A maker of ice hockey sticks needs a slap shot robot: a machine that takes an ordinary stick, swings it as a player does, lets the blade strike the floor and shoots a real puck. People tire and vary, so their shots can't compare one shaft with another. Technicians will run long series, change broken sticks and reset the grip and swing for each model.

It works indoors on a dry, level concrete floor that may be drilled, behind a guarded door. A control cabinet is supplied separately. Between series, one person moves the machine to another bay through a one-metre doorway. Only electricity is available. Two machines are wanted a year.

| Need | Target or limit |
|---|---|
| Stick | up to 0.7 kg, shaft 20 × 30 mm |
| Puck | 76.2 × 25.4 mm, 165 g |
| Speed at the blade's heel | at least 28 m/s |
| Force on the shaft at the lower hand | 1,000 N |
| Distance between hands | 450 to 700 mm |
| Angle of swing plane to floor | settable over at least 4°, blade reaching the floor |
| Pucks on board | at least 300 |
| Time per shot | at most 10 s |
| Emergency stop from full speed | within 120° of swing |
| Supply | 400 V three-phase, 6.5 kW |
| Mass without pucks | at most 350 kg |
| Size for moving, stick removed | 0.95 m wide, 2.0 m long |
| Hand force to prepare it for moving | at most 200 N |
| Cost of parts and assembly, without cabinet | 45,000 euro each |

**Design reasoning**

**What a shot asks of the machine**

A senior stick held like a player's puts the blade's heel about 1,480 mm from the swing axis, and the hands at 843 and 128 mm. With 1,000 N on the shaft at the lower hand, balance gives 529 N at the blade and 471 N at the upper hand. The axis must supply 529 N × 1.48 m = 783 N m. For 28 m/s it must turn at 19 rad/s.

**Choosing the swing drive**

I take a 6.3 kW servo motor, 20 N m rated and 64 N m peak at 3,000 rpm, with a 15:1 planetary gearhead. At 93% efficiency that gives 279 N m rated and 893 N m peak. The speed is 200 rpm, or 20.9 rad/s, so the heel moves at 31 m/s. A 10:1 gearhead would give only 595 N m; a 20:1 would give 23 m/s.

The moving parts hold an estimated 1,350 J at full speed. Peak torque supplies or absorbs that in 1,350 / 893 = 1.51 rad, or 87°. The backswing offers 135°. Four such bursts of 0.15 s in 10 s average 893 × √(0.6/10) = 219 N m, below the rating.

**Keeping the blow out of the gearhead**

The arm pulls on its axis with an estimated 2.5 kN at speed. Bolted to the gearhead shaft, it would put about 2.5 kN × 0.275 m = 690 N m of tilting into the gearhead's face at every swing. So the arm gets its own 42CrMo4 spindle in two tapered roller bearings, 90 × 125 × 23 mm. Their large ends face outward, which spreads their load lines. A shim sets the preload.

Eight pins in polyurethane bushes pass on the torque: 893 / (8 × 0.059) = 1.9 kN each. A locking assembly rated at 2,270 N m grips the smooth gearhead shaft.

**No counterweight, so anchors**

Balancing the arm at a 0.3 m radius would take about 19 kg and add 1.7 kg m² to an inertia of 6.2. That costs speed and stopping angle. I leave the arm unbalanced and anchor the base with four M12 bolts. Standing free, 300 kg on a 405 mm half-width resists 1.2 kN m, while 2.5 kN acts some 1.18 m up. That leaves about 1.75 kN m to the bolts; their pull must be worked out, and anchors rated for repeated load chosen, before release.

**An arm that holds like two hands**

The arm is a 50.8 × 88.9 mm aluminium tube with 4.76 mm walls. At the end of its supporting plate, 338 mm from the lower hand, the shaft's force gives 338 N m and about 17 MPa. A 9 mm hole just beyond raises that locally to some 50 MPa, about half of 6061-T6's fatigue strength. The plate is 19 mm aluminium 7075.

Rigid clamps would add bending at their edges. Instead, the lower grip swivels on pins and holds the shaft between rubber pads in bronze jaws. The butt is held in an acetal sleeve that slides and rolls inside a swivelling ring, so bending doesn't stretch the stick.

At full speed I allow 1,450 N for the lower hand's own pull. A lock screw in holes every 25 mm takes it; on the 4.76 mm wall that is 1,450 / (8 × 4.76) = 38 MPa.

**Setting angle and height by hand**

Motors on these settings would add two drives for changes made once per series. The cost aim decides for handwheels. The head tilts in two pillow blocks from 45° to 56°, moved by an M16 screw. The swing pulls 320 mm from the pivot, 2.5 kN × 0.32 m = 800 N m, so a clamped steel quadrant relieves that screw. An M12 bolt at 80 N m gives some 33 kN, and 33 kN × 0.15 × 0.244 m = 1.2 kN m.

The carriage with the drive runs on two size 20 rails, from 20 mm down to 90 mm up. A Tr16×2 screw holds it through a needle thrust bearing.

**Three hundred pucks in a metre's width**

One stack of 300 pucks would be 7.6 m high. A hopper would need something to turn pucks flat. I put 24 clear tubes on a 740 mm circle, each with room for 15 pucks: 360 in all. Longer tubes would meet the height screw when the head is steep.

The stacks glide on polyethylene over a fixed deck, and the front one drops through a hole. A 45 N m gearmotor drives the toothed ring at 148:19, giving about 315 N m after losses. A full magazine asks an estimated 140 N m.

An air cylinder would need a supply that the room lacks. An acetal pusher with its own rack carries the puck out by up to 1,030 mm, while its back holds up the stack. The motor's 5 N m on a 38 mm pitch radius gives about 118 N after losses, at 0.53 m/s.

**Standing hard, rolling when asked**

Running on wheels would leave the blow on castor forks. The base stands on the floor, and four cams push castor legs down for moving. With a full magazine, 359 kg × 9.81 × 8 mm = 28 N m, or 89 N at a grip 315 mm out before friction. I estimate 140 N with it. The cams pass dead centre by 5° and stay there.

**Made two at a time**

Castings and moulds would load their whole cost on a few machines. The frame is laser-cut plate, with sawn bars between. Steel cheeks carry the head; aluminium in the head, webs and deck saves mass. Turned parts serve the spindle, cams and pins. The two pinion guards are printed. The seats of rails and gearhead and the walls' joints are milled, and most dowel holes are reamed through both pieces at assembly. Motors, gearhead, rails, bearings, castors and connectors are bought.

**Cables and stopping**

Motor power, feedback and the two swing switches run unbroken to the cabinet. The puck feed's 24 V leads go through a duct to keyed plugs under a junction box; those of the stop button and the leg switch run there directly, and those of the four anchor switches share two more plugs. An emergency stop brakes the drive first; then the safety relay removes torque and drops the holding brake. A switch on a rear leg prevents torque while the machine is on its castors.

Let down but left unbolted after a move, the machine could still tip at the first swing. So each anchor bolt carries a 30 mm steel collar under its head, and a switch on the base looks for it. The safety relay allows no torque until all four collars are down. With the bolt's play a collar is at most 2.3 mm from its switch, which reaches 3 mm nominally but only 0.81 × 3 = 2.4 mm for certain; the round collar is still to be tried. A bolt that only stands in its hole is at least 12 mm higher, and shows the switch its shank, 9 mm away.

**Building and servicing it**

The puck feed and carousel go on the base first, because the pedestal reaches over them. The pedestal, saddle and finished head follow. After anchoring, the gearhead slides in along its four bolts with the coupling in view, and the motor follows by itself. Arm, hands and stick come last. A new stick needs only the grip cap's four screws and the butt sleeve's two.

**Check against the brief**

- Stick and puck: met; the grip takes shafts 17 to 21.5 mm wide and up to 31.5 mm high, and the puck's narrowest passage is 79 mm. A 0.7 kg stick pulls at most 0.7 × 1.48 × 20.9² = 450 N, against 6 kN of clamping.
- Heel speed: 31 m/s by calculation; to be tested.
- Shaft force: 783 N m needed, 893 available; impact and fatigue to be tested.
- Hands: met, 407 to 834 mm. The stop knob comes out for close grips.
- Swing plane: met. A stick with its heel at 1,480 mm can be set to just strike the floor from about 50° to 54.5°; flatter settings need it set lower or a longer stick, and steeper ones need it set higher.
- Pucks: met, 360.
- Time per shot: about 7 s with full pusher travel and a tube change; to be tested.
- Stop: 87° of braking calculated. The other 33° give the relay and drive 27 ms to react; they must be chosen for that, then tested.
- Supply: missed so far. The motors' ratings, 6.3 kW plus twice 100 W, reach the 6.5 kW before losses, and short peaks near 20 kW fall on the cabinet. It must feed these peaks from capacitors, still to be sized for the bursts, the shot and the motor's losses, and hold the mains draw to 6.5 kW; four bursts of 1,350 J in 10 s average only 540 W.
- Mass: 300 kg estimated; to be weighed.
- Size: met, 0.85 m wide and 1.75 m long at the flattest tilt with the arm hanging and the leads coiled up.
- Lifting force: 140 N estimated; to be tested. The force to loosen the anchor bolts and one person's push on the castors aren't worked out yet.
- Cost: not costed. Hand settings, plate construction and the absence of tooling serve it, but prices for all parts and assembly must be added up before release.

Weak spots remain. The machine must never swing unanchored, and the arm has no end buffers: it needs some for 1,350 J, or proof that it can run on past the top harmlessly. The anchor switches can't tell a tight bolt from one that is down but slack, so a tightening torque must be set, and checked after each move. The model still lacks the cabinet's capacitors and its limit on the mains draw. On its castors the base clears the floor by only 7 mm, and the front castors can't swivel. The buyer has yet to say whether the doorway has a sill; if so, the cams need more lift.

design.py (build123d, millimetres) builds the pieces and their assembly, and ends with product, the parts list, where each made piece names the folder of its shop programs. Its other words: bodies: what moves as one, the first standing still; joins: how the copies of a body hold; joints: a tree, each at 0 in the pose drawn; stops: copies that meet at the end of a range; loops: pins that close a linkage; couples: gears, screws, belts and cables; cables: drawn only; order: each copy with the way it comes from, and how far; show: about six seconds of the product at work; stands: false if it is held, hung or bolted down; mounted: what a wall, door or bench holds; along: threaded on before the wire is fixed; prop: only held or worked on; yearly: how many are made in a year; spec: the ratings, loads, sizes and flows of such a product; turn: leaves its place by turning; drives: what moves each axis; tools: tool points with their payload; unit: two parts of one bought reducer or screw; tolerances: datums, sizes and fits that matter, by piece. Part 1 of 6:

FILE: design.py
"""Slap shot robot for testing hockey sticks: a servo swings the stick in a tilted plane, and a carousel feeds the pucks."""
from itertools import accumulate, pairwise
from math import acos, asin, atan2, ceil, cos, degrees, dist, hypot, radians, sin, tan
from typing import NamedTuple

from build123d import *


# ---------------------------------------------------------------- stock and standards
T2, T3, T5, T6, T8, T10, T13, T16, T19 = 1.52, 3.04, 4.76, 6.35, 7.94, 9.53, 12.7, 15.88, 19.05  # plate gauges
PITCH = {3: 0.5, 4: 0.7, 5: 0.8, 6: 1, 8: 1.25, 10: 1.5, 12: 1.75, 16: 2}
CLEARANCE = {3: 3.4, 4: 4.5, 5: 5.5, 6: 6.6, 8: 9, 10: 11, 12: 13.5}
SUNK_HEAD = 2.24  # ISO 10642 head, in screw diameters
DRILL_POINT = 0.3  # height of a 118 degree point, in diameters
LEAD_IN = 0.4  # chamfer at the mouth of a reamed hole
PRESS, DOWEL_D, DOWEL_SEAT = 0.03, 6, 12.5  # a pressed dowel's hole is reamed under size; the frame's dowels
PUCK_D, PUCK_H = 76.2, 25.4  # regulation puck
X, Y, Z = Vector(1, 0, 0), Vector(0, 1, 0), Vector(0, 0, 1)
SIDES = (-1, 1)  # near, far
ON_END = (Align.CENTER, Align.CENTER, Align.MIN)
FROM_CORNER = (Align.MIN, Align.MIN, Align.MIN)


class Holes(NamedTuple):
    """Like holes that enter at the spots and run along one direction."""
    spots: list
    along: Vector
    d: float
    depth: float
    blind: bool = False
    pitch: float = 0  # of a tapped hole
    reamed: bool = False
    sunk: float = 0  # mouth of a countersink

    @property
    def mouth(self):
        return self.d + 2 * LEAD_IN if self.reamed else self.sunk


def level(points, z):
    return [(x, y, z) for x, y in points]


def polar(r, angle, centre=(0, 0)):
    return centre[0] + r * cos(radians(angle)), centre[1] + r * sin(radians(angle))


def circle_of(r, count, first=0):
    return [polar(r, first + 360 * k / count) for k in range(count)]


def corners(x, y, centre=(0, 0)):
    return [(centre[0] + i * x, centre[1] + j * y) for i in SIDES for j in SIDES]


def clear(points, m, t, sunk=False):
    """Clearance holes for size m, down through a plate."""
    return Holes(level(points, t), -Z, CLEARANCE[m], t, sunk=SUNK_HEAD * m * sunk)


def tapped(points, m, t, pitch=0):
    """Threads down through a plate."""
    return Holes(level(points, t), -Z, m, t, pitch=pitch or PITCH[m])


def reamed(points, d, t):
    return Holes(level(points, t), -Z, d, t, reamed=True)


def blind_tapped(spots, along, m, depth):
    return Holes(spots, along, m, depth, blind=True, pitch=PITCH[m])


def dowel_seats(spots, along, depth=DOWEL_SEAT, d=DOWEL_D):
    return Holes(spots, along, d - PRESS, depth, blind=True, reamed=True)


def edge_tapped(xs, half, t, m, depth):
    """Threads in the two edges y = -half and y = half of a plate."""
    return [blind_tapped([(x, s * half, t / 2) for x in xs], -s * Y, m, depth) for s in SIDES]


def pilot_of(holes):
    """Diameter and depth of the drill that goes first."""
    if holes.pitch:
        return round(holes.d - holes.pitch + 0.01, 1), holes.depth + 3 * holes.pitch
    if holes.reamed:
        return (ceil(2 * holes.d) / 2 - 0.5 if holes.d > 13 else round(holes.d - 0.3, 1)), holes.depth + 0.5
    return holes.d, holes.depth


def drill(*patterns):
    """Cuts the holes in the part that is being built."""
    for holes in patterns:
        with Locations(*[Plane(spot, z_dir=holes.along) for spot in holes.spots]):
            Cylinder(holes.d / 2, holes.depth, align=ON_END, mode=Mode.SUBTRACT)
            if holes.mouth:
                Cone(holes.mouth / 2, 0, holes.mouth / 2, align=ON_END, mode=Mode.SUBTRACT)
            if holes.blind:
                d, depth = pilot_of(holes)
                Cylinder(d / 2, depth, align=ON_END, mode=Mode.SUBTRACT)
                with Locations((0, 0, depth)):
                    Cone(d / 2, 0, DRILL_POINT * d, align=ON_END, mode=Mode.SUBTRACT)


def outline(points, plane=Plane.XY):
    """A polygon; a third number rounds that corner."""
    with BuildSketch(plane) as sketch:
        Polygon(*[p[:2] for p in points], align=None)
        for x, y, radius in (p for p in points if len(p) > 2):
            fillet(sketch.vertices().sort_by_distance((x, y, 0))[0], radius)
    return sketch.sketch


def both_ways(points):
    """Half an outline and its mirror image about X."""
    return [*points, *[(p[0], -p[1], *p[2:]) for p in reversed(points)]]


def chamfered(profile):
    """The corners (r, z) of a turned profile; a third number chamfers that corner."""
    points = []
    for k, p in enumerate(profile):
        for q in (profile[k - 1], profile[(k + 1) % len(profile)]) if len(p) > 2 else ():
            points.append(tuple(a + (b - a) * p[2] / dist(p[:2], q[:2]) for a, b in zip(p[:2], q[:2])))
        if len(p) == 2:
            points.append(p)
    return points


def turn(profile):
    """Adds a body of revolution about Z to the part that is being built."""
    revolve(outline(chamfered(profile), Plane.XZ), Axis.Z)


def block(x0, x1, y0, y1, z0, z1, mode=Mode.ADD):
    with Locations((x0, y0, z0)):
        Box(x1 - x0, y1 - y0, z1 - z0, align=FROM_CORNER, mode=mode)


def rod(d, z0, z1, mode=Mode.ADD):
    with Locations((0, 0, z0)):
        Cylinder(d / 2, z1 - z0, align=ON_END, mode=mode)


def folded(start, heading, legs, turns):
    """The corners of a folded strip, and the heading of each leg."""
    points, headings = [start], [heading + sum(turns[:k]) for k in range(len(legs))]
    for length, way in zip(legs, headings):
        points.append(polar(length, way, points[-1]))
    return points, headings


def strip_face(points, headings, offset, radius, t):
    """One face of a folded strip, offset to the right of its corner points (0 or t), with the radius at each bend."""
    face = []
    for k, p in enumerate(points):
        before, after = headings[max(k - 1, 0)], headings[min(k, len(headings) - 1)]
        at = polar(offset / cos(radians(after - before) / 2), (before + after) / 2 - 90, p)
        face.append(at if before == after else (*at, radius + (offset if after > before else t - offset)))
    return face


def facing(at, way, x_dir=None):
    """Where a round part stands: its origin, and its Z."""
    return Location(Plane(at, x_dir=x_dir, z_dir=way))


def in_holes(places, holes, proud=0):
    """Where the screws of these holes stand, on each copy of their piece."""
    return [place * facing(Vector(spot) - holes.along * proud, -holes.along) for place in places for spot in holes.spots]


def in_seats(places, holes):
    """Where the dowels of these seats stand, just off their floors."""
    return in_holes(places, holes, 0.5 - holes.depth)


def upright_pair(outer, t):
    """Two plates that stand in X and Z, their outer faces at y = -outer and y = outer."""
    return [Pos(0, t - outer, 0) * Rot(90, 0, 0), Pos(0, outer, 0) * Rot(90, 0, 0)]


def from_sides(points, y):
    """Screws that go in at (x, z) from both sides."""
    return [facing((x, s * y, z), s * Y) for s in SIDES for x, z in points]


def thread(male, d, start, end, pitch=0):
    return {"male": male, "d": d, "pitch": pitch or PITCH[d], "from": list(start), "to": list(end)}


def threads_of(*patterns):
    return [thread(False, h.d, spot, Vector(spot) + h.along * h.depth, h.pitch) for h in patterns if h.pitch for spot in h.spots]


# ---------------------------------------------------------------- sizes: base, magazine and puck feed
BASE_T, BASE_R, BASE_REAR, BASE_REAR_HALF, BASE_NOSE, BASE_NOSE_HALF = T10, 405, 545, 170, -462, 62
ANCHOR_D, ANCHORS = 14, [(x, s * y) for x, y in ((-10, 222), (505, 90)) for s in SIDES]  # the arm has no counterweight: four M12 bolts hold the base to drop-in anchors in the floor
ANCHOR_COLLAR_D, ANCHOR_COLLAR_T = 30, T13  # it stays on its bolt, and the anchor switch sees it only when the bolt is down
ANCHOR_BLOCK_L, ANCHOR_BLOCK_W, ANCHOR_BLOCK_X, ANCHOR_BLOCK_SCREWS, ANCHOR_SWITCH_Z = 14, 36, 29, 12, 8  # X is from the bolt
TUBES, TUBE_CIRCLE, TUBE_D, TUBE_WALL, TUBE_L = 24, 370, 88.9, 3.175, 382  # their tops pass under the height screw at the steepest tilt
TUBE_SLOT_W, TUBE_SLOT_L, TUBE_SLOTS = 22, 136, (115, 280)
POST_AF, POST_L, POSTS = 15.875, 31.75, circle_of(375, 12, 15)
DECK_Z, DECK_T, DECK_R, DECK_INNER_R, DECK_LIP_X, DROP_D = BASE_T + POST_L, T6, 402, 312, -287, 86
GLIDE, LINER_R, LINER_SCREWS, LINER_SUNK, LINER_ACCESS_D = 3, (313, 400), circle_of(321, 12, 15), 0.3, 14  # the liner between deck and ring
RING_Z, RING_T, RING_R, RING_HOLE_D = DECK_Z + DECK_T + GLIDE, T6, 421, 88
MODULE, RING_TEETH, PINION_TEETH, PRESSURE_ANGLE, BACKLASH, RING_ADDENDUM = 4, 148, 19, 20, 0.3, 0.8
GUIDE_D, GUIDE_FLANGE_D, GUIDE_LIP, GUIDE_PLAY, GUIDE_LIFT = 22, 30, 4, 0.3, 0.7
GUIDE_AXLE_D, GUIDE_AXLE_L, GUIDE_HEAD_D, GUIDE_HEAD_T, GUIDE_STUD_L = 10, 10, 16, 3, 17  # a low-head shoulder screw
GUIDES = circle_of(DECK_R + GUIDE_D / 2 + GUIDE_PLAY, 12, 22.5)
INDEX_R, INDEX_D, INDEX_ANGLE = 310, 9, 180 - 180 / TUBES
COLLAR_Z, COLLAR_D, COLLAR_H, COLLAR_BORE, COLLAR_SEAT, COLLAR_SPIGOT, COLLAR_SCREW_Z, COLLAR_INSERT_D = RING_Z + RING_T, 96, 37, 81, 8, 6, 25, 5
PINION_R, PINION_DROP, PINION_W, PINION_BORE, PINION_KEY = MODULE * PINION_TEETH / 2, 32, 19, 14, 5  # its lower face is PINION_DROP under the gearmotor's
PINION_X = PINION_R - MODULE * RING_TEETH / 2
MOTOR_POST_L, MOTOR_POSTS = 57.15, corners(20, 66, (-250, 0))
DRIVE_PLATE_Z, GEARMOTOR_D, GEARMOTOR_L, GEARMOTOR_PILOT = BASE_T + MOTOR_POST_L, 62, 195, 40
GEARMOTOR_SCREWS, GEARMOTOR_GLAND = circle_of(26, 4, 45), GEARMOTOR_L + 15
SKIRT_R, SKIRT_WALL, SKIRT_H, SKIRT_FLOOR, SKIRT_BORE, SKIRT_MOUTH, SKIRT_SCREW_R = PINION_R + MODULE + 1, 1.6, 27, 2.4, 63, 104, 37  # the pinions' guards; the mouth is in degrees
RAIL_T, RAIL_H, RAIL_FRONT, RAIL_L, RAIL_NOSE, CHANNEL_W = T13, 25.4, -458, 244, 20, 79
RAIL_SCREWS, RAIL_SENSORS = (24, 233), (70, 208)  # from the rail's front; the puck's sensor, the pusher's
FUNNEL_W, FUNNEL_ANGLE, FUNNEL_HALF = 3.5, 30, 28  # the lead-in on the rails, under the drop hole
PUSHER_W, PUSHER_H, PUSHER_NOSE, PUSHER_GAP, STROKE = 78, 24, 6, 4, 1030  # the middle of the blade lies 720 out at 55 degrees of tilt, and 1020 at 45
FEED_PINION, FEED_POSTS = (-172, MODULE - PUSHER_W / 2 - PINION_R), [(-218, -107), (-116, -84), (-160, 68)]
LUG_X, LUG_W, LUG_RELIEF, PUSHER_TAIL = RAIL_FRONT + RAIL_L + STROKE, 12, 4.2, 930
TRACK_T, TRACK_X, TRACK_TIP, TRACK_SCREWS, TRACK_SLOT = T10, (-120, 998), 16, (-100, 110, 320, 530), (50, 9)
TRACK_YS = (-CHANNEL_W / 2, CHANNEL_W / 2 + LUG_W)  # the inner faces of the two rails that guide the pusher's tail
PUSHER_STOP_L, PUSHER_STOP_SCREWS, KEEPER_L, KEEPER_W = 44.45, 11, 22, 108
DUCT_X, DUCT_Y, DUCT_W, DUCT_WALL, CLIPS = (-100, 430), 75, 25, 1.2, [(-310, 124), (-200, 108), *[(x, s * y) for x, y in ((110, 222), (330, 104)) for s in SIDES]]
SENSOR_D, SENSOR_L, SENSOR_THREAD_L, SENSOR_GAP, SENSOR_RECESS = 8, 50, 48, 1.2, 0.4  # each is set by its thread and lock nut
STACKS = {90: 10, 105: 10, 150: 3}  # pucks in the tube at that angle
SHOT_FEED = 810  # the stroke that has left a puck on the floor, before the blade

# ---------------------------------------------------------------- sizes: pedestal and castor lift
PIVOT, TILT, TILT_RANGE = (-62, 744), 55, (-10, 1)
CHEEK_T, CHEEK_Y, CHEEK_FRONT, CHEEK_REAR = T13, 160, -223, 536
SPAN = CHEEK_Y - CHEEK_T  # half the width between the cheeks
PILLOW_H, PILLOW_Y, PILLOW_BOLTS, PILLOW_FOOT, PILLOW_BORE, PILLOW_RING = 36.5, 183, 52.5, 15, 25, 34  # UCP205
SADDLE_T, SADDLE_HALF, SADDLE_SLOPE, SADDLE_BEND_R, SADDLE_PIVOT = T8, 205, 48, 12, 74
SADDLE_LEGS, SADDLE_TURNS = (174, 102, 72, 56), (13, -13, -21)
SADDLE_START = polar(SADDLE_PIVOT, SADDLE_SLOPE, polar(PILLOW_H, SADDLE_SLOPE - 90, PIVOT))
SADDLE = Pos(SADDLE_START[0], 0, SADDLE_START[1]) * Rot(0, 180 - SADDLE_SLOPE, 0)  # X down the first leg, Z down into the cheeks
SADDLE_BRIDGE, SADDLE_FORK_HALF = 120, 130  # the head's keel sinks into the fork
SADDLE_NOTCH = ((1, 72), (2, 52), 186)  # for the tilt screw: from (leg, distance), to, its floor's distance from the middle
SADDLE_SCREWS, SADDLE_DOWELS, SADDLE_SEAT = ((0, 20), (0, 112), (1, 45), (2, 60)), (66, 92), 16.6
CHEEK_BACK = [(215, 600, 400), (CHEEK_REAR, 540, 30)]
CHEEK_ARCH = [(450, BASE_T), (450, 46, 12), (422, 76, 12), (422, 472, 50), (197, 472, 170), (15, 212, 200), (30, BASE_T)]
CHEEK_WINDOW = [(25, 711, 6), (140, 603, 6), (-33, 632, 6)]
TIE_D, TIE_BARS = 25.4, [(8, 725), (-58, 647), (-94, 550), (-5, 436), (105, 385), (426, 472)]
WEB_T, MID_WEB_X, MID_WEB_Z, MID_WEB_SCREWS = T16, -86, (60, 350), (90, 181, 310)
REAR_WEB_X, REAR_WEB_Z, REAR_WEB_SCREWS = 526, (220, 460), (240, 340, 440)
FOOT_L, FOOT_W, FOOT_H, FOOT_XS, FOOT_SCREWS = 60, 28.575, 25.4, (-165, -10, 484), 18
BOX_Z, BOX_H, BOX_W, BOX_D, BOX_WALL, BOX_SCREWS = 335, 200, 160, 75, 3, corners(90, 70)
PANEL_WINDOW, PANEL_SCREWS = (160, 120), corners(60, 70)
MAIN_PLUG, EARTH_STUD, EARTH_SCREW = (0, 0), (60, 35), (0, 68)
SOCKET_D, SOCKET_L, SOCKET_HEX, LEAD_PLUG_D, LEAD_PLUG_L = 16, 8, 4, 17, 45  # M12 connectors
STOP_BOX, STOP_BOX_W, STOP_BOX_H, STOP_BOX_EARS, STOP_BOX_EAR_T = (200, 612), 68, 53, (43, -22), 4  # on the far cheek
TERMINAL_Z, TERMINAL_H, TERMINAL_HALF, TERMINAL_ROWS = 10 - BOX_D, 22, 54, (-28, 28)
LEG_XS, SHAFT_Z, SHAFT_D, SHAFT_SQUARE, SHAFT_BUSH_D = (-165, 478), 455, 19.05, 14.5, 22.225  # stock sleeve bush 3/4 x 7/8 inch
CAM_D, CAM_T, ECCENTRIC, LIFT_ANGLE, CAM_Y = 40, T10, 8, 95, CHEEK_Y + 0.6
ROLLER_D, ROLLER_W, ROLLER_PLAY, CAM_FLANGE_D = 52, 7, 0.08, 43  # a greased bronze roller on each cam
CRANK_T, CRANK_R, CRANK_ANGLE, CRANK_HUB, CRANK_END = T8, 36, 205, 18, 12
LEVER_STOP_D, LEVER_STOP_L, LEVER_STOP_WAY = 16, 10, 150  # the crank's end meets a screw head, which lies this way from its pin
LINK_T, LINK_Y, LINK_W, LINK_RISE, LINK_PIN_D = T8, 184, 17, 44, 12
LEVER = [(-15, 0), (-6, 72, 26), (345, 96), (346, 78), (14, 55, 10), (15, 0)]
GRIP_AT, GRIP_SLOPE, GRIP_L = (243, 80), 4, 122
LEG_T, LEG_Y, LEG_HALF, LEG_Z, LEG_TOP = T8, CHEEK_Y + 0.2, 38, 101, 492  # the legs are up, and the machine stands on its base
LEG_SWITCH = (LEG_XS[1] - 15, LEG_TOP - SENSOR_D / 2)  # it sees the far rear leg only while that is up
LEG_STOPS, LEG_GUIDE_X, LEG_GUIDE_ZS = (144, 404), 47, (140, 398)
LEG_GUIDE_W, LEG_GUIDE_H, LEG_GUIDE_T, LEG_GUIDE_LAP = 25.4, 31.75, T13, 5
GUSSET_X, GUSSET_H, GUSSET_FOOT, GUSSET_TOP, GUSSET_SLOT = 28, 295, 80, 14, [(38, 30, 6), (62, 30, 6), (47, 110, 3), (38, 110, 3)]
CASTOR_H, CASTOR_TRAIL, WHEEL_D, WHEEL_W, CASTOR_PLATE, CASTOR_PLATE_T, CASTOR_SCREWS = 100, 25, 80, 28, 60, 3, corners(19, 24)
SOLE_T, CASTOR_YS, SOLE_REACHES = T8, (208, 232), (94, 104)  # front, rear

# ---------------------------------------------------------------- sizes: head (X up the face, Z out of it, origin on the pivot)
HEAD = Pos(PIVOT[0], 0, PIVOT[1]) * Rot(0, -TILT, 0)
FACE_T, FACE_Z, SIDE_T, LOWER_Y, UPPER_Y = T13, 226, T13, 113, CHEEK_Y
FACE_BACK = FACE_Z - FACE_T
FACE_EDGE = [(-462, LOWER_Y + 2, 6), (-8, LOWER_Y + 2, 20), (18, UPPER_Y + 2, 20), (567, UPPER_Y + 2, 4)]
AXIS_X, HEIGHT_RANGE, SPINDLE_SLOT_W = 308, (-20, 90), 156
GUARD_T, UPPER_GUARD, LOWER_GUARD = T5, (55, 542, 120), (-290, 0, 70)  # from, to, half width
UPPER_GUARD_SCREWS = [(x, s * 92) for x in (80, 300, 520) for s in SIDES]
LOWER_GUARD_SCREWS = [(x, s * 56) for x in (-270, -145, -20) for s in SIDES]
BARREL_D, BARREL_Z, UPPER_BARRELS, LOWER_BARRELS, UPPER_TAP_X, LOWER_TAP_X, FACE_DOWELS = 14, 198, (276, 511), (-406, -173), 60, -15, (170, 400)
CROSS_T, CROSS_LEAN, CROSS_START, CROSS_L, CROSS_SCREWS, CROSS_TIES = T16, 11, (-5, 34), 178, (47, 164), (40, 140)
CROSS = Pos(CROSS_START[0], 0, CROSS_START[1]) * Rot(0, CROSS_LEAN - 90, 0) * Pos(0, 0, -CROSS_T / 2)  # X towards the face, Z down the slope
CROSS_WINDOW = (18, 145, 97)
UPPER_SIDE = [(19, FACE_BACK), (554, FACE_BACK), (552, 188, 6), (-32, -43, 27)]
UPPER_WINDOW, UPPER_SPARE_HOLE = [(345, 172, 17), (42, 38, 14), (52, 171, 10)], (33, 167)
LOWER_KEEL = [(-301, 9), (-228, -24), (-152, -24), (-64, 3)]
LOWER_NOSE = [(-472, FACE_BACK), (-487, 202, 6), (-487, 180, 8), (-303, 92, 30)]
LOWER_WINDOW = [(-38, 163, 15), (-38, 34, 18), (-300, 163, 13)]
LOWER_TIES, BELLY_T, BELLY_YS, BELLY_R, BELLY_SCREWS = [(-93, 32), (-278, 33)], T3, (-122, LOWER_Y - 0.5), 80, ((0, 30), (1, 38), (2, 62))
PIN_COLLAR_D, PIN_END, PIN_RECESS, PIN_WASHER_T = 38, 204, (17, 10), 5
STOP_X, STOP_L, STOP_T, STOP_SCREWS = 355, 30, T10, (122, 167)
GUIDE_RAIL_Y, GUIDE_RAIL_X, GUIDE_RAIL_L, GUIDE_RAIL_W, GUIDE_RAIL_H, GUIDE_RAIL_SCREWS = 112, 90, 460, 20, 17.5, range(20, 460, 60)
RAIL_SEAT, RAIL_SEAT_W, RAIL_SEAT_R = 1, 24, 7.5  # milled in the back of the face; each rail lies against its seat's inner wall
GUIDE_RAIL_Z = FACE_BACK + RAIL_SEAT
RUNNER_L, RUNNER_W, RUNNER_H, RUNNER_GAP, RUNNER_XS, RUNNER_SCREWS = 76, 44, 30, 4.6, (-145, 95), corners(18, 16)  # size 20 profile rail
LEAD_Y, LEAD_Z, LEAD_D, LEAD_PITCH, LEAD_JOURNAL, LEAD_TIP = -80, 128, 16, 2, 12, 25
NEEDLE_D, NEEDLE_T, NEEDLE_WASHER_T, NEEDLE_RACE_T = 26, 2, 1, 2.75  # AXK 1226; an AS washer on the seat, and a stiff LS washer on the screw's narrow shoulder
SEAT_X, SEAT_Z, SEAT_W, SEAT_H, SEAT_SCREWS, SEAT_DOWEL = (-422, -353), 114, 38.1, 63.5, [(-410, 165), (-366, 145)], (-388, 155)  # behind the bracket
NUT_X, NUT_L, NUT_W, NUT_H, NUT_SCREWS, NUT_STOPS = -91, 28, 30, 46, 15, (18.3, 18)
BRACKET_T, BRACKET_X, BRACKET_BEND_R, BRACKET_FLANGE, BRACKET_SCREWS = T10, -467, 12, (111, 155, -55), [(-435, 176), (-342, 133)]
BRACKET_SIDE = [(-462, 200, 6), (-427, 192, 40), (-318, 142, 14), (-328, 118, 12), (-425, 121, 60)]  # its lower edge is hollowed to clear the tubes as the head tilts
THRUST_L, THRUST_W, THRUST_T, THRUST_SCREWS, HEIGHT_LOCK_Z = 44.45, 31.75, 22.225, 17, 6.5
BUSH_BORE, BUSH_D, BUSH_L, BUSH_FLANGE_D, BUSH_FLANGE_T = 12, 16, 10, 22, 2
SMALL_WHEEL_D, LARGE_WHEEL_D, WHEEL_HUB_D, WHEEL_HUB_L, WHEEL_PIN_D = 82, 130, 26, 22, 4
TILT_Y, TILT_NUT, TILT_BLOCK, TILT_SCREW_D, TILT_COLLAR_D = 206, (-150, 517), (-236, 31), 16, 22.225
SWIVEL_AF, SWIVEL_D, SWIVEL_NECK_D, SWIVEL_NECK_L, SWIVEL_PLAY, TILT_WASHER_T = 31.75, 20, 26, 3, 0.3, 4
BOSS_D, BOSS_FLANGE_D, BOSS_FLANGE_T, BOSS_SCREWS, NUT_BOSS_D = 34, 63, 10, circle_of(24, 3, 90), 31.75
BOSS_DOWELS = circle_of(24, 3, 30)[:2]
QUADRANT_T, QUADRANT = T10, [(-268, 62, 20), (-204, 62, 20), (-212, -40, 60), (-196, -113, 8), (-232, -134, 12), (-268, -60, 80)]  # on the far side
T_NUT_W, T_NUT_TONGUE, T_NUT_H, QUADRANT_SLOT_W = 22, 13.7, 8, 14.4  # DIN 508, M12 for a 14 slot

# ---------------------------------------------------------------- sizes: carriage and swing drive (origin on the swing axis)
CARRIAGE = HEAD * Pos(AXIS_X, 0, 0)
SLED_T, SLED_TOP, SLED_X, SLED_HALF, SLED_NOTCH_Y = 18.5, GUIDE_RAIL_Z - RUNNER_H, (-190, 150), 145, 136  # faced on both sides
SLED_BACK = SLED_TOP - SLED_T
WALL_T, WALL_Y, WALL_X, WALL_BACK, WALL_TOP_SCREWS, WALL_SCREWS = T13, GUIDE_RAIL_Y + T13 / 2, (-105, 99), 30, (-90, -30, 35), (-44, 11, 66)
MOUNT_T, MOUNT_Z, WALL_SLOT = T19, 45, (30, 13)
WALL_TOP_DOWELS, WALL_DOWELS = (-60, 5), (-72, -16)
TONGUE_T, TONGUE_SCREWS, TONGUE_DOWEL = T16, (-175, -125), -150
TONGUE = [(-110, SLED_BACK), (-110, 70, 20), (-200, 70, 40), (-245, 102, 40), (-428, 102, 8), (-428, 156, 8), (-198, 156), (-190, SLED_BACK)]
GEAR_W, GEAR_PILOT, GEAR_BOLTS, GEAR_FLANGE = 182, 160, circle_of(107.5, 4, 45), 22  # IEC flange FF215 bolt circle
GEAR_SHAFT_D, GEAR_SHOULDER, GEAR_SHAFT_END = 55, MOUNT_Z + 23, MOUNT_Z + 105  # smooth shaft end 55 x 82, DIN 748
GEAR_BACK, ADAPTER_STEP, ADAPTER_BACK, ADAPTER_W, GEAR_RATIO = -70, -110, -222, 190, 15
MOTOR_W, MOTOR_PILOT, MOTOR_FLANGE, MOTOR_BACK, MOTOR_SHAFT_D, MOTOR_SHAFT_L, FLUTE_R = 188, 180, 18, -408, 38, 80, 17
MOTOR_CAP, MOTOR_RIBS, TIE_W, TIE_T = MOTOR_BACK + 38, (54, 4), 4.8, 1.2
PLUG_X, PLUG_Y, PLUG_Z, POWER_PLUG_D, SIGNAL_PLUG_D = 116, 30, -385, 28, 22
PLUG_SEAT, PLUG_L, BOOT_L, PLUG_WALL, PLUG_THREAD_L = PLUG_Z - 4, 48, 32, 5, 10
COUPLING_D, COUPLING_FACE, COUPLING_T, COUPLING_PINS, COUPLING_PIN_D, COUPLING_PIN_L, COUPLING_BUSH_D = 150, 117, 18, circle_of(59, 8, 22.5), 12, 32, 22
LOCKING_D, LOCKING_Z, LOCKING_SCREWS = 85, (76, 100), circle_of(35, 14)  # locking assembly 55 x 85
FLANGE_BACK, FLANGE_T, FLANGE_BORE, FLANGE_RECESS, FLANGE_PILOT = COUPLING_FACE + 3, 14, GEAR_SHAFT_D + 3, (92, 8.5), 3
FLANGE_DOWELS, FLANGE_SCREWS = circle_of(37.5, 2), [spot for k, spot in enumerate(circle_of(37.5, 12)) if k % 6]  # ten M8 at 25 kN carry 1400 N m by friction
BEARING_BORE, BEARING_D, BEARING_W, BEARING_ZS, SEAL_BORE, SEAL_W = 90, 125, 23, (150, 192), 100, 12  # 32918
SHIM_T = 1.5  # its thickness is picked to set the bearings' preload
SPINDLE_END = BEARING_ZS[0] - SHIM_T - FLANGE_PILOT
HOUSING_D, HOUSING_NOSE_D, HOUSING_Z, HOUSING_SHOULDER = 156, 148, (136, 228), 116
HOUSING_FLANGE_D, HOUSING_FLANGE_T, HOUSING_SCREWS = 192, 14, circle_of(87, 8, 22.5)
SHROUD_R, SHROUD_Z, SHROUD_H, SHROUD_GAP, SHROUD_SCREWS = HOUSING_D / 2 - 0.03, MOUNT_Z + 27, 93, 7.5, (143, 158)  # the gap is in degrees
OVERRUN = 140  # from the bottom of the swing
SPINDLE_FLANGE_D, SPINDLE_FLANGE_T, SPINDLE_PILOT, DISC_SCREWS, DISC_DOWELS = 150, 14, 80, circle_of(62.5, 8, 22.5), circle_of(62.5, 2)
DISC_Z, DISC_T, DISC_R, DISC_WAIST, DISC_TAIL = 244, T19, 140, 345, 505

# ---------------------------------------------------------------- sizes: arm, hands and stick (X down the arm, Y towards the shot)
SWING, SWING_REACH = 18, 135  # past the bottom of the swing; each way from it
ARM_W, ARM_H, ARM_WALL, ARM_X, SHOE_T, SHOE_X, CAP_X, ARM_BOLTS = 50.8, 88.9, T5, (-62, 898), T13, (285, DISC_TAIL), (282, 640), (305, 365, 425, 485)
ARM_SLEEVE_D, ARM_SLEEVE_BORE, ARM_DOWEL_D, ARM_DOWELS = 15.875, 11.112, 12, (335, 455)
ROTOR = CARRIAGE * Rot(0, 0, 180 + SWING)
ARM = ROTOR * Pos(0, 0, DISC_Z + DISC_T + SHOE_T + ARM_H / 2)
RULE_W, RULE_X, TICK_PITCH, TICK_W, TICK_DEPTH, TICK_LS = 38, (-55, 890), 10, 0.3, 0.3, (7, 12)
INDEX_HOLES, INDEX_HOLE_D = [(240 + 50 * k, 9) for k in range(9)], 9
CAP_T, PLUG_T, STOP_HEAD_R = T13, T19, 5
HAND_T, HAND_GAP, HAND_POST_T, HAND_POST_W, HAND_PLAY = T10, ARM_H + 0.6, T19, 16, 0.15
HAND_POST_Y = ARM_W / 2 + HAND_PLAY + HAND_POST_W / 2
STICK_Y, STICK_W, STICK_H, STICK_R, BUTT_X = 88, 20, 30, 4, 108
CLAMP_L, CLAMP_T, CLAMP_SCREWS, CLAMP_FIXINGS, GIB_T, GIB_GAP, GIB_PIN = 76, T16, corners(29, 36), (-16, 0, 16), T3, 0.5, (16, 0)  # behind the arm
CLAMP_Y = ARM_W / 2 + GIB_T + GIB_GAP
LOWER_X, LOWER_BRIDGE, LOWER_CLAMP, LOWER_POSTS = 843, (4, 40), -8, (-30, 28)
LOCK_PITCH, LOCK_HOLES, LOCK_HOLE_D = 25, 9, 8.3  # in the arm's back wall, for the lower hand's lock screw
UPPER_X, UPPER_BRIDGE, UPPER_CLAMP, UPPER_POSTS = 128, (-56, 46), -5, (-62, 72)
KNOB_X, KNOB_STUD = 695, 6  # the knob stops the lower hand at a senior's grip, and is taken out for closer ones
HAND_EAR, HAND_FORK = 12, ARM_W / 2 + 0.5  # the hands pass beside the cap, 400 to 830 apart
WRIST_PIN_D, WRIST_BUSH_D, WRIST_H, WRIST_OFFSET = 10, 12, HAND_GAP - 2.6, 12
GRIP_BODY_L, GRIP_BORE, GRIP_R, GRIP_SPLIT, GRIP_FLANGE, GRIP_WINDOW, GRIP_SCREWS, GRIP_SEAT = 80, 56, 36, 2, 18, (22, 54), corners(25, 37), 14
END_PLATE_R, END_PLATE_BORE, END_PLATE_SCREWS, FACE_RANGE = 33, 42, [(10, s * 37) for s in SIDES], 15
JAW_CHANNEL, JAW_FLANK = 32, 26.5  # the jaws stand 4 apart, and take shafts 17 to 21.5 wide and up to 31.5 high
PAD_W, PAD_T, PAD_SQUEEZE, JAW_PIN_D, JAW_PIN_X = 26, 6, 0.7, 6, -20
RING_D, RING_W, RING_BORE, RING_EAR, SLEEVE_D, SLEEVE_L = 66, T19, 48, 22, 42, 62
# stations of the stick's lower end: X, Z, heading, height, thickness, curve
BLADE = [(1250, 0, 0, STICK_H, STICK_W, 0), (1280, 0, 0, 30, 19.5, 0), (1320, 0, 0, 30, 19, 0), (1367, 0, 2, 31, 17, 0), (1415, 2, 9, 37, 14, 0), (1461, 11, 26, 52, 12, 0), (1502, 36, 43, 56, 10, 1),
         (1539, 74, 48, 63, 9, 4), (1573, 115, 52, 70, 8, 10), (1604, 159, 55, 73, 7, 19), (1627, 195, 57, 68, 6, 28), (1635, 208, 57, 46, 5, 32)]


# ================================================================ standard parts
def socket(af, top, depth):
    with BuildSketch(Plane.XY.offset(top)) as key:
        RegularPolygon(af / 2, 6, major_radius=False)
    extrude(key.sketch, amount=-depth, mode=Mode.SUBTRACT)


def shank(d, length):
    return [(0, -length), (d / 2, -length, min(0.12 * d, 0.6))]


def make_cap_screw(d, length):
    head, key = {4: (7, 3), 5: (8.5, 4), 6: (10, 5), 8: (13, 6), 10: (16, 8), 12: (18, 10)}[d]
    with BuildPart() as part:
        turn([*shank(d, length), (d / 2, 0), (head / 2, 0), (head / 2, d, 0.09 * d), (0, d)])
        socket(key, d, 0.55 * d)
    return part.part


def make_button_screw(d, length):
    head, key = {4: (7.6, 2.5), 5: (9.5, 3), 6: (10.5, 4), 8: (14, 5), 10: (17.5, 6)}[d]
    with BuildPart() as part:
        turn([*shank(d, length), (d / 2, 0), (head / 2, 0), (head / 2, 0.08 * d), (0.45 * head, 0.22 * d), (0.35 * head, 0.42 * d), (0.2 * head, 0.55 * d), (0, 0.55 * d)])
        socket(key, 0.55 * d, 0.3 * d)
    return part.part


def make_sunk_screw(d, length):
    with BuildPart() as part:
        turn([*shank(d, length), (d / 2, d * (1 - SUNK_HEAD) / 2), (SUNK_HEAD * d / 2, 0), (0, 0)])
        socket({3: 2, 5: 3, 6: 4, 8: 5, 10: 6}[d], 0, 0.44 * d)
    return part.part


def make_set_screw(d, length):
    with BuildPart() as part:
        turn([*shank(d, length), (d / 2, 0), (0, 0)])
        socket(d / 2, 0, 0.4 * length)
    return part.part


def make_hex_bolt(length):
    """M12."""
    with BuildPart() as part:
        with BuildSketch():
            RegularPolygon(9, 6, major_radius=False)
        extrude(amount=7.5)
        turn([*shank(12, length), (6, 0), (0, 0)])
    return part.part


def make_anchor_bolt():
    return make_hex_bolt(BASE_T + ANCHOR_COLLAR_T)


def make_thumb_screw(length, collar=10, head=5):
    """M6, with a head 24 across."""
    with BuildPart() as part:
        turn([*shank(6, length), (3, 0), (6, 0), (6, collar), (12, collar, 0.5), (12, collar + head, 0.2 * head), (0, collar + head)])
    return part.part


def make_nut(d, af, height, insert=0):
    with BuildPart() as part:
        with BuildSketch():
            RegularPolygon(af / 2, 6, major_radius=False)
        extrude(amount=height)
        if insert:
            rod(0.9 * af, height, height + insert)
        Hole(d / 2)
    return part.part


def make_washer(bore, d, t):
    with BuildPart() as part:
        rod(d, 0, t)
        Hole(bore / 2)
    return part.part


def make_dowel(d, length):
    with BuildPart() as part:
        turn([(0, 0), (d / 2, 0, d / 10), (d / 2, length, d / 10), (0, length)])
    return part.part


def make_flanged_bush(bore, d, length, flange_d, flange_t):
    with BuildPart() as part:
        turn([(bore / 2, -length), (d / 2, -length, 0.3), (d / 2, 0), (flange_d / 2, 0), (flange_d / 2, flange_t), (bore / 2, flange_t, 0.3)])
    return part.part


BARREL_THREAD = Holes([(0, BARREL_D / 2, SIDE_T / 2)], -Y, 8, BARREL_D, pitch=PITCH[8])


def make_barrel_nut():
    with BuildPart() as part:
        turn([(0, 0), (BARREL_D / 2 - 0.05, 0, 0.5), (BARREL_D / 2 - 0.05, SIDE_T, 0.5), (0, SIDE_T)])
        drill(BARREL_THREAD)
    return part.part


def make_sensor():
    """M8 x 1 barrel, its sensing face on z = 0."""
    with BuildPart() as part:
        turn([(0, 0), (SENSOR_D / 2, 0, 0.4), (SENSOR_D / 2, SENSOR_THREAD_L), (3, SENSOR_THREAD_L), (2.5, SENSOR_L), (0, SENSOR_L)])
    return part.part


def make_lead_socket():
    """A keyed M12 socket that screws into a wall."""
    with BuildPart() as part:
        with BuildSketch():
            RegularPolygon(9, 6, major_radius=False)
        extrude(amount=SOCKET_HEX)
        rod(SOCKET_D, -SOCKET_L, 0)
        rod(LEAD_PLUG_D - PLUG_WALL, SOCKET_HEX, SOCKET_HEX + PLUG_THREAD_L)
    return part.part


def make_insert(d, length):
    with BuildPart() as part:
        rod(d + 1, -length, 0)
        Hole(d / 2)
    return part.part


def make_earth_lug():
    with BuildPart() as part:
        rod(10, 0, 0.8)
        block(0, 12, -2, 2, 0, 0.8)
        with Locations(facing((0, 0, 2.6), X)):
            rod(5, 8, 18)
        Hole(2.65)
    return part.part


def make_puck():
    with BuildPart() as part:
        turn([(0, 0), (PUCK_D / 2, 0, 1), (PUCK_D / 2, PUCK_H, 1), (0, PUCK_H)])
    return part.part


# ================================================================ base, magazine and puck feed
RAIL_Y = (CHANNEL_W + RAIL_T) / 2
FEET = [(x, s * (SPAN - FOOT_W / 2)) for s in SIDES for x in FOOT_XS]
TRACK_MIDS = [y + s * TRACK_T / 2 for s, y in zip(SIDES, TRACK_YS)]
BASE_HOLES = [
    tapped([*POSTS, *FEED_POSTS, *MOTOR_POSTS], 6, BASE_T),
    tapped([(x + s * FOOT_SCREWS, y) for x, y in FEET for s in SIDES], 8, BASE_T),
    tapped([(RAIL_FRONT + x, s * RAIL_Y) for x in RAIL_SCREWS for s in SIDES] + [(x, y) for x in TRACK_SCREWS for y in TRACK_MIDS], 5, BASE_T),
    tapped([(x + ANCHOR_BLOCK_X, y + s * ANCHOR_BLOCK_SCREWS) for x, y in ANCHORS for s in SIDES], 5, BASE_T),
]


def make_base_plate():
    with BuildPart() as part:
        with BuildSketch():
            Circle(BASE_R)
            add(outline(both_ways([(0, BASE_REAR_HALF), (BASE_REAR, BASE_REAR_HALF, 12)])))
            add(outline(both_ways([(0, BASE_NOSE_HALF), (BASE_NOSE, BASE_NOSE_HALF, 12)])))
            with Locations(*[(LEG_XS[0] + CASTOR_TRAIL, s * CASTOR_YS[0]) for s in SIDES]):
                RectangleRounded(WHEEL_D + 20, WHEEL_W + 20, 10, mode=Mode.SUBTRACT)
            with Locations(*ANCHORS):
                Circle(ANCHOR_D / 2, mode=Mode.SUBTRACT)
        extrude(amount=BASE_T)
        drill(*BASE_HOLES)
    return part.part


def make_post(length=POST_L):
    with BuildPart() as part:
        with BuildSketch():
            RegularPolygon(POST_AF / 2, 6, major_radius=False)
        extrude(amount=length)
        drill(clear([(0, 0)], 6, length))
    return part.part


def make_motor_post():
    return make_post(MOTOR_POST_L)


ANCHOR_BLOCK_HOLES = [clear([(0, s * ANCHOR_BLOCK_SCREWS) for s in SIDES], 5, T16), Holes([(-ANCHOR_BLOCK_L / 2, 0, ANCHOR_SWITCH_Z)], X, SENSOR_D, ANCHOR_BLOCK_L, pitch=1)]


def make_anchor_switch_block():
    """It holds the switch that looks for an anchor bolt's collar."""
    with BuildPart() as part:
        Box(ANCHOR_BLOCK_L, ANCHOR_BLOCK_W, T16, align=ON_END)
        drill(*ANCHOR_BLOCK_HOLES)
    return part.part


DECK_HOLES = [clear(POSTS, 6, DECK_T, sunk=True), tapped(LINER_SCREWS, 3, DECK_T)]


def make_deck():
    """It carries the stacks; the front tube's stack drops through, and the ring moves on when that tube is empty."""
    with BuildPart() as part:
        with BuildSketch() as plan:
            Circle(DECK_R)
            Circle(DECK_INNER_R, mode=Mode.SUBTRACT)
            with Locations((DECK_LIP_X, 0)):  # the lip shuts the way to the pinion under the ring
                Rectangle(DECK_INNER_R + DECK_LIP_X, DECK_INNER_R, align=(Align.MAX, Align.CENTER))
            with Locations((PINION_X, 0)):
                Circle(SKIRT_R + 1, mode=Mode.SUBTRACT)
            with Locations((-TUBE_CIRCLE, 0)):
                Circle(DROP_D / 2, mode=Mode.SUBTRACT)
            fillet(plan.vertices().filter_by(lambda v: v.X < 0 and abs(v.Y) > 1), 4)
        extrude(amount=DECK_T)
        drill(*DECK_HOLES)
    return part.part


LINER_HOLES = [clear(LINER_SCREWS, 3, GLIDE)._replace(sunk=SUNK_HEAD * 3 + 2 * LINER_SUNK), Holes(level(POSTS, GLIDE), -Z, LINER_ACCESS_D, GLIDE)]


def make_deck_liner():
    """Slippery polyethylene, on which the ring and the stacks glide."""
    with BuildPart() as part:
        with BuildSketch():
            Circle(LINER_R[1])
            Circle(LINER_R[0], mode=Mode.SUBTRACT)
            with Locations((-TUBE_CIRCLE, 0)):
                Circle(DROP_D / 2, mode=Mode.SUBTRACT)
        extrude(amount=GLIDE)
        drill(*LINER_HOLES)
    return part.part


def teeth_outline(count, inner, outer, thickness):
    """Involute teeth from radius inner to outer, so thick on the pitch circle; the first points along X."""
    pitch_r = MODULE * count / 2
    base_r = pitch_r * cos(radians(PRESSURE_ANGLE))
    involute = lambda r: tan(a := acos(min(base_r / r, 1))) - a
    half = lambda r: degrees(thickness / 2 / pitch_r + involute(pitch_r) - involute(r))
    start = max(inner, base_r)
    radii = (start, (start + outer) / 2, outer)
    with BuildLine() as tooth:
        for s in SIDES:
            ThreePointArc(*[polar(r, s * half(r)) for r in radii])
            if start > inner:
                Line(polar(inner, s * half(inner)), polar(start, s * half(start)))
        Line(polar(outer, -half(outer)), polar(outer, half(outer)))
        Line(polar(inner, half(inner)), polar(inner, 360 / count - half(inner)))
    return Face(Wire([edge.rotate(Axis.Z, 360 * k / count) for k in range(count) for edge in tooth.edges()]))


TOOTH = radians(180) * MODULE / 2  # half the circular pitch
RING_HOLES = [tapped(GUIDES, 8, RING_T)]


def make_carousel_ring():
    pitch_r = MODULE * RING_TEETH / 2
    with BuildPart() as part:
        with BuildSketch():
            Circle(RING_R)
            add(teeth_outline(RING_TEETH, pitch_r - RING_ADDENDUM * MODULE, pitch_r + 1.25 * MODULE, TOOTH + BACKLASH), mode=Mode.SUBTRACT)
            with PolarLocations(TUBE_CIRCLE, TUBES):
                Circle(RING_HOLE_D / 2, mode=Mode.SUBTRACT)
            with PolarLocations(INDEX_R, TUBES, start_angle=INDEX_ANGLE):
                Circle(INDEX_D / 2, mode=Mode.SUBTRACT)
        extrude(amount=RING_T)
        drill(*RING_HOLES)
    return part.part


GUIDE_DROP = GLIDE + DECK_T + GUIDE_LIFT + GUIDE_LIP  # from the ring to the roller's lower face
GUIDE_H, GUIDE_RECESS = GUIDE_DROP - 0.2, GUIDE_DROP - GUIDE_AXLE_L
RING_GUIDE = [(GUIDE_HEAD_D / 2 + 0.25, 0), (GUIDE_FLANGE_D / 2, 0, 0.5), (GUIDE_FLANGE_D / 2, GUIDE_LIP, 0.5), (GUIDE_D / 2, GUIDE_LIP), (GUIDE_D / 2, GUIDE_H, 0.5),
              (GUIDE_AXLE_D / 2 + 0.05, GUIDE_H), (GUIDE_AXLE_D / 2 + 0.05, GUIDE_RECESS, 0.4), (GUIDE_HEAD_D / 2 + 0.25, GUIDE_RECESS)]


def make_ring_guide():
    """A roller under the ring: it runs on the deck's rim and centres the ring, and its flange keeps the ring down."""
    with BuildPart() as part:
        turn(RING_GUIDE)
    return part.part


def make_ring_guide_screw():
    top = GUIDE_AXLE_L + GUIDE_HEAD_T
    with BuildPart() as part:
        turn([*shank(8, GUIDE_STUD_L), (4, 0), (GUIDE_AXLE_D / 2 - 0.02, 0), (GUIDE_AXLE_D / 2 - 0.02, GUIDE_AXLE_L), (GUIDE_HEAD_D / 2, GUIDE_AXLE_L), (GUIDE_HEAD_D / 2, top, 0.5), (0, top)])
        socket(5, top, 4)
    return part.part


COLLAR = [(COLLAR_BORE / 2, -COLLAR_SPIGOT), (RING_HOLE_D / 2 - 0.15, -COLLAR_SPIGOT, 0.5), (RING_HOLE_D / 2 - 0.15, 0), (COLLAR_D / 2, 0), (COLLAR_D / 2, COLLAR_H, 0.5),
          (TUBE_D / 2 + 0.15, COLLAR_H, 0.8), (TUBE_D / 2 + 0.15, COLLAR_SEAT), (COLLAR_BORE / 2, COLLAR_SEAT, 0.8)]
COLLAR_HOLES = [Holes([(COLLAR_D / 2, 0, COLLAR_SCREW_Z)], -X, COLLAR_INSERT_D, 5)]
TUBE_HOLES = [Holes([(TUBE_D / 2, 0, COLLAR_SCREW_Z - COLLAR_SEAT)], -X, CLEARANCE[4], 5)]


def make_collar():
    with BuildPart() as part:
        turn(COLLAR)
        drill(*COLLAR_HOLES)
    return part.part


def make_tube():
    with BuildPart() as part:
        rod(TUBE_D, 0, TUBE_L)
        Hole(TUBE_D / 2 - TUBE_WALL)
        with BuildSketch(Plane.YZ):
            with Locations(*[(0, z) for z in TUBE_SLOTS]):
                SlotOverall(TUBE_SLOT_L, TUBE_SLOT_W, rotation=90)
        extrude(amount=TUBE_D, both=True, mode=Mode.SUBTRACT)
        drill(*TUBE_HOLES)
    return part.part


PINION_KEYWAY = PINION_BORE / 2 + 2.3  # DIN 6885


def make_pinion():
    with BuildPart() as part:
        with BuildSketch() as plan:
            add(teeth_outline(PINION_TEETH, PINION_R - 1.25 * MODULE, PINION_R + MODULE, TOOTH - BACKLASH))
            fillet(plan.vertices().filter_by(lambda v: hypot(v.X, v.Y) < PINION_R - 1.2 * MODULE), 2.2)
        extrude(amount=PINION_W, dir=Z)
        Hole(PINION_BORE / 2)
        block(0, PINION_KEYWAY, -PINION_KEY / 2, PINION_KEY / 2, 0, PINION_W, Mode.SUBTRACT)
    return part.part


INDEX_AT = polar(INDEX_R, INDEX_ANGLE)
DRIVE_PLATE = [(-220, -78, 8), (-220, 78, 8), (-296, 78, 8), (-315.5, 42, 8), (-306, -30, 30), (-284, -78, 8)]  # 4 inside the collars
DRIVE_PLATE_HOLES = [clear(MOTOR_POSTS, 6, T6), clear([(PINION_X + x, y) for x, y in GEARMOTOR_SCREWS], 5, T6), tapped([INDEX_AT], SENSOR_D, T6, pitch=1),
                     tapped([(PINION_X, s * SKIRT_SCREW_R) for s in SIDES], 4, T6)]
FEED_PLATE = [(-230, -117, 10), (-104, -117, 10), (-104, -70, 20), (-146, 80, 10), (-174, 80, 10), (-217, -45, 20), (-217, -84, 10), (-230, -96, 8)]
FEED_PLATE_HOLES = [clear(FEED_POSTS, 6, T6), clear([(FEED_PINION[0] + x, FEED_PINION[1] + y) for x, y in GEARMOTOR_SCREWS], 5, T6),
                    tapped([(FEED_PINION[0] + s * SKIRT_SCREW_R, FEED_PINION[1]) for s in SIDES], 4, T6)]


def make_drive_plate(edge=DRIVE_PLATE, motor=(PINION_X, 0), holes=DRIVE_PLATE_HOLES):
    with BuildPart() as part:
        with BuildSketch():
            add(outline(edge))
            with Locations(motor):
                Circle(GEARMOTOR_PILOT / 2 + 0.2, mode=Mode.SUBTRACT)
        extrude(amount=T6)
        drill(*holes)
    return part.part


def make_feed_plate():
    return make_drive_plate(FEED_PLATE, FEED_PINION, FEED_PLATE_HOLES)


SKIRT_HOLES = clear([(0, s * SKIRT_SCREW_R) for s in SIDES], 4, SKIRT_FLOOR)


def make_pinion_guard():
    """It hangs under the motor's plate, and is open only towards the teeth that the pinion drives."""
    section = [(SKIRT_BORE / 2, 0), (SKIRT_R + SKIRT_WALL, 0), (SKIRT_R + SKIRT_WALL, SKIRT_H), (SKIRT_R, SKIRT_H), (SKIRT_R, SKIRT_FLOOR), (SKIRT_BORE / 2, SKIRT_FLOOR)]
    with BuildPart() as part:
        revolve(outline(section, Plane.XZ.rotated((0, 0, SKIRT_MOUTH / 2))), Axis.Z, 360 - SKIRT_MOUTH)
        drill(SKIRT_HOLES)
    return part.part


GEARMOTOR_Z = DRIVE_PLATE_Z + T6
GEARMOTOR_HOLES = blind_tapped(level(GEARMOTOR_SCREWS, 0), Z, 5, 10)
GEARMOTOR_END = blind_tapped([(0, 0, 0.3 - PINION_DROP)], Z, 5, 12)


def make_gearmotor():
    r = GEARMOTOR_D / 2
    with BuildPart() as part:
        turn([(10.05, -3), (GEARMOTOR_PILOT / 2, -3, 0.5), (GEARMOTOR_PILOT / 2, 0), (r, 0, 1), (r, 75), (r - 1, 75), (r - 1, GEARMOTOR_L - 20), (r - 6, GEARMOTOR_L - 20),
              (r - 6, GEARMOTOR_L, 2), (0, GEARMOTOR_L), (0, 30.1), (10.05, 30.1)])
        rod(13, GEARMOTOR_L, GEARMOTOR_GLAND)
        drill(GEARMOTOR_HOLES)
    return part.part


def make_gearmotor_shaft():
    end, shoulder = GEARMOTOR_END.spots[0][2], PINION_W - PINION_DROP
    with BuildPart() as part:
        turn([(0, end), (PINION_BORE / 2 - 0.015, end, 0.5), (PINION_BORE / 2 - 0.015, shoulder), (10, shoulder), (10, 30), (0, 30)])
        block(0, PINION_KEYWAY - 0.3, 0.03 - PINION_KEY / 2, PINION_KEY / 2 - 0.03, end + 1, shoulder)
        drill(GEARMOTOR_END)
    return part.part


RAIL_HOLES = [clear([(x, 0) for x in RAIL_SCREWS], 5, RAIL_H), Holes([(x, RAIL_T / 2, RAIL_H / 2) for x in RAIL_SENSORS], -Y, SENSOR_D, RAIL_T, pitch=1)]


FUNNEL_X, FUNNEL_OFF = -TUBE_CIRCLE - RAIL_FRONT, 0.5
FUNNEL_DEPTH = (FUNNEL_W + FUNNEL_OFF) / tan(radians(FUNNEL_ANGLE))

def make_channel_rail():
    r = FUNNEL_W + FUNNEL_OFF
    with BuildPart() as part:
        extrude(outline([(0, 0), (RAIL_L, 0), (RAIL_L, RAIL_H), (RAIL_H * tan(radians(RAIL_NOSE)), RAIL_H)], Plane.XZ), amount=RAIL_T / 2, both=True)
        for y in (s * (RAIL_T / 2 + FUNNEL_OFF) for s in SIDES):
            extrude(outline([(y - r, RAIL_H), (y, RAIL_H - FUNNEL_DEPTH), (y + r, RAIL_H)], Plane.YZ.offset(FUNNEL_X)), amount=FUNNEL_HALF, both=True, mode=Mode.SUBTRACT)
            with Locations(*[facing((FUNNEL_X + s * FUNNEL_HALF, y, RAIL_H), -Z) for s in SIDES]):
                Cone(r, 0, FUNNEL_DEPTH, align=ON_END, mode=Mode.SUBTRACT)
        drill(*RAIL_HOLES)
    return part.part


TRACK_HOLES = [Holes([(x, RAIL_H, TRACK_T / 2) for x in TRACK_SCREWS], -Y, CLEARANCE[5], RAIL_H)]
PUSHER_STOP_X = PUSHER_TAIL + PUSHER_STOP_L / 2


def make_tail_rail():
    """X along the track, Y its height. The near one covers the rack; the slot sets the pusher's stop."""
    start, tip = TRACK_X
    with BuildPart() as part:
        with BuildSketch():
            add(outline([(start, 0), (tip - TRACK_TIP, 0), (tip, RAIL_H / 2, 3), (tip - TRACK_TIP, RAIL_H), (start, RAIL_H)]))
            with Locations((PUSHER_STOP_X, RAIL_H / 2)):
                SlotOverall(*TRACK_SLOT, mode=Mode.SUBTRACT)
        extrude(amount=TRACK_T)
        drill(*TRACK_HOLES)
    return part.part


PUSHER_STOP_H = 34.925
PUSHER_STOP_HOLES = [blind_tapped([(k * PUSHER_STOP_SCREWS, y, BASE_T + RAIL_H / 2) for k in SIDES], -s * Y, 8, 18) for s, y in zip(SIDES, TRACK_YS)]


def make_pusher_stop():
    """It ties the tail rails' ends and stands on the floor; the pusher's tail meets it squarely."""
    with BuildPart() as part:
        block(-PUSHER_STOP_L / 2, PUSHER_STOP_L / 2, *TRACK_YS, 0, PUSHER_STOP_H)
        drill(*PUSHER_STOP_HOLES)
    return part.part


def make_cable_duct():
    with BuildPart() as part:
        with BuildSketch(Plane.YZ.offset(DUCT_X[0])):
            with Locations((0, DUCT_W / 2)):
                Rectangle(DUCT_W, DUCT_W)
                Rectangle(DUCT_W - 2 * DUCT_WALL, DUCT_W - 2 * DUCT_WALL, mode=Mode.SUBTRACT)
        extrude(amount=DUCT_X[1] - DUCT_X[0])
    return part.part


def make_cable_clip():
    with BuildPart() as part:
        block(-10, 10, -10, 10, 0, 1.5)
        block(-4, 4, -7, 7, 1.5, 8.5)
        block(-4, 4, -5.5, 5.5, 1.5, 7, Mode.SUBTRACT)
    return part.part


PUSHER_Z = BASE_T + 0.2
PUSHER_HOLES = [blind_tapped([(RAIL_FRONT + RAIL_SENSORS[1], PUSHER_W / 2, BASE_T + RAIL_H / 2 - PUSHER_Z)], -Y, 8, 18)]  # for the steel target of its home switch


def rack_gap():
    """The gap between two teeth; Y runs from the pitch line into the rack."""
    depth = 1.25 * MODULE
    half = lambda y: (TOOTH + BACKLASH) / 2 - y * tan(radians(PRESSURE_ANGLE))
    return outline([(-half(-depth), -depth), (half(-depth), -depth), (half(depth), depth), (-half(depth), depth)])


RACK_GAPS = [FEED_PINION[0] + 2 * TOOTH * k for k in range(-2, round(STROKE / 2 / TOOTH) + 2)]
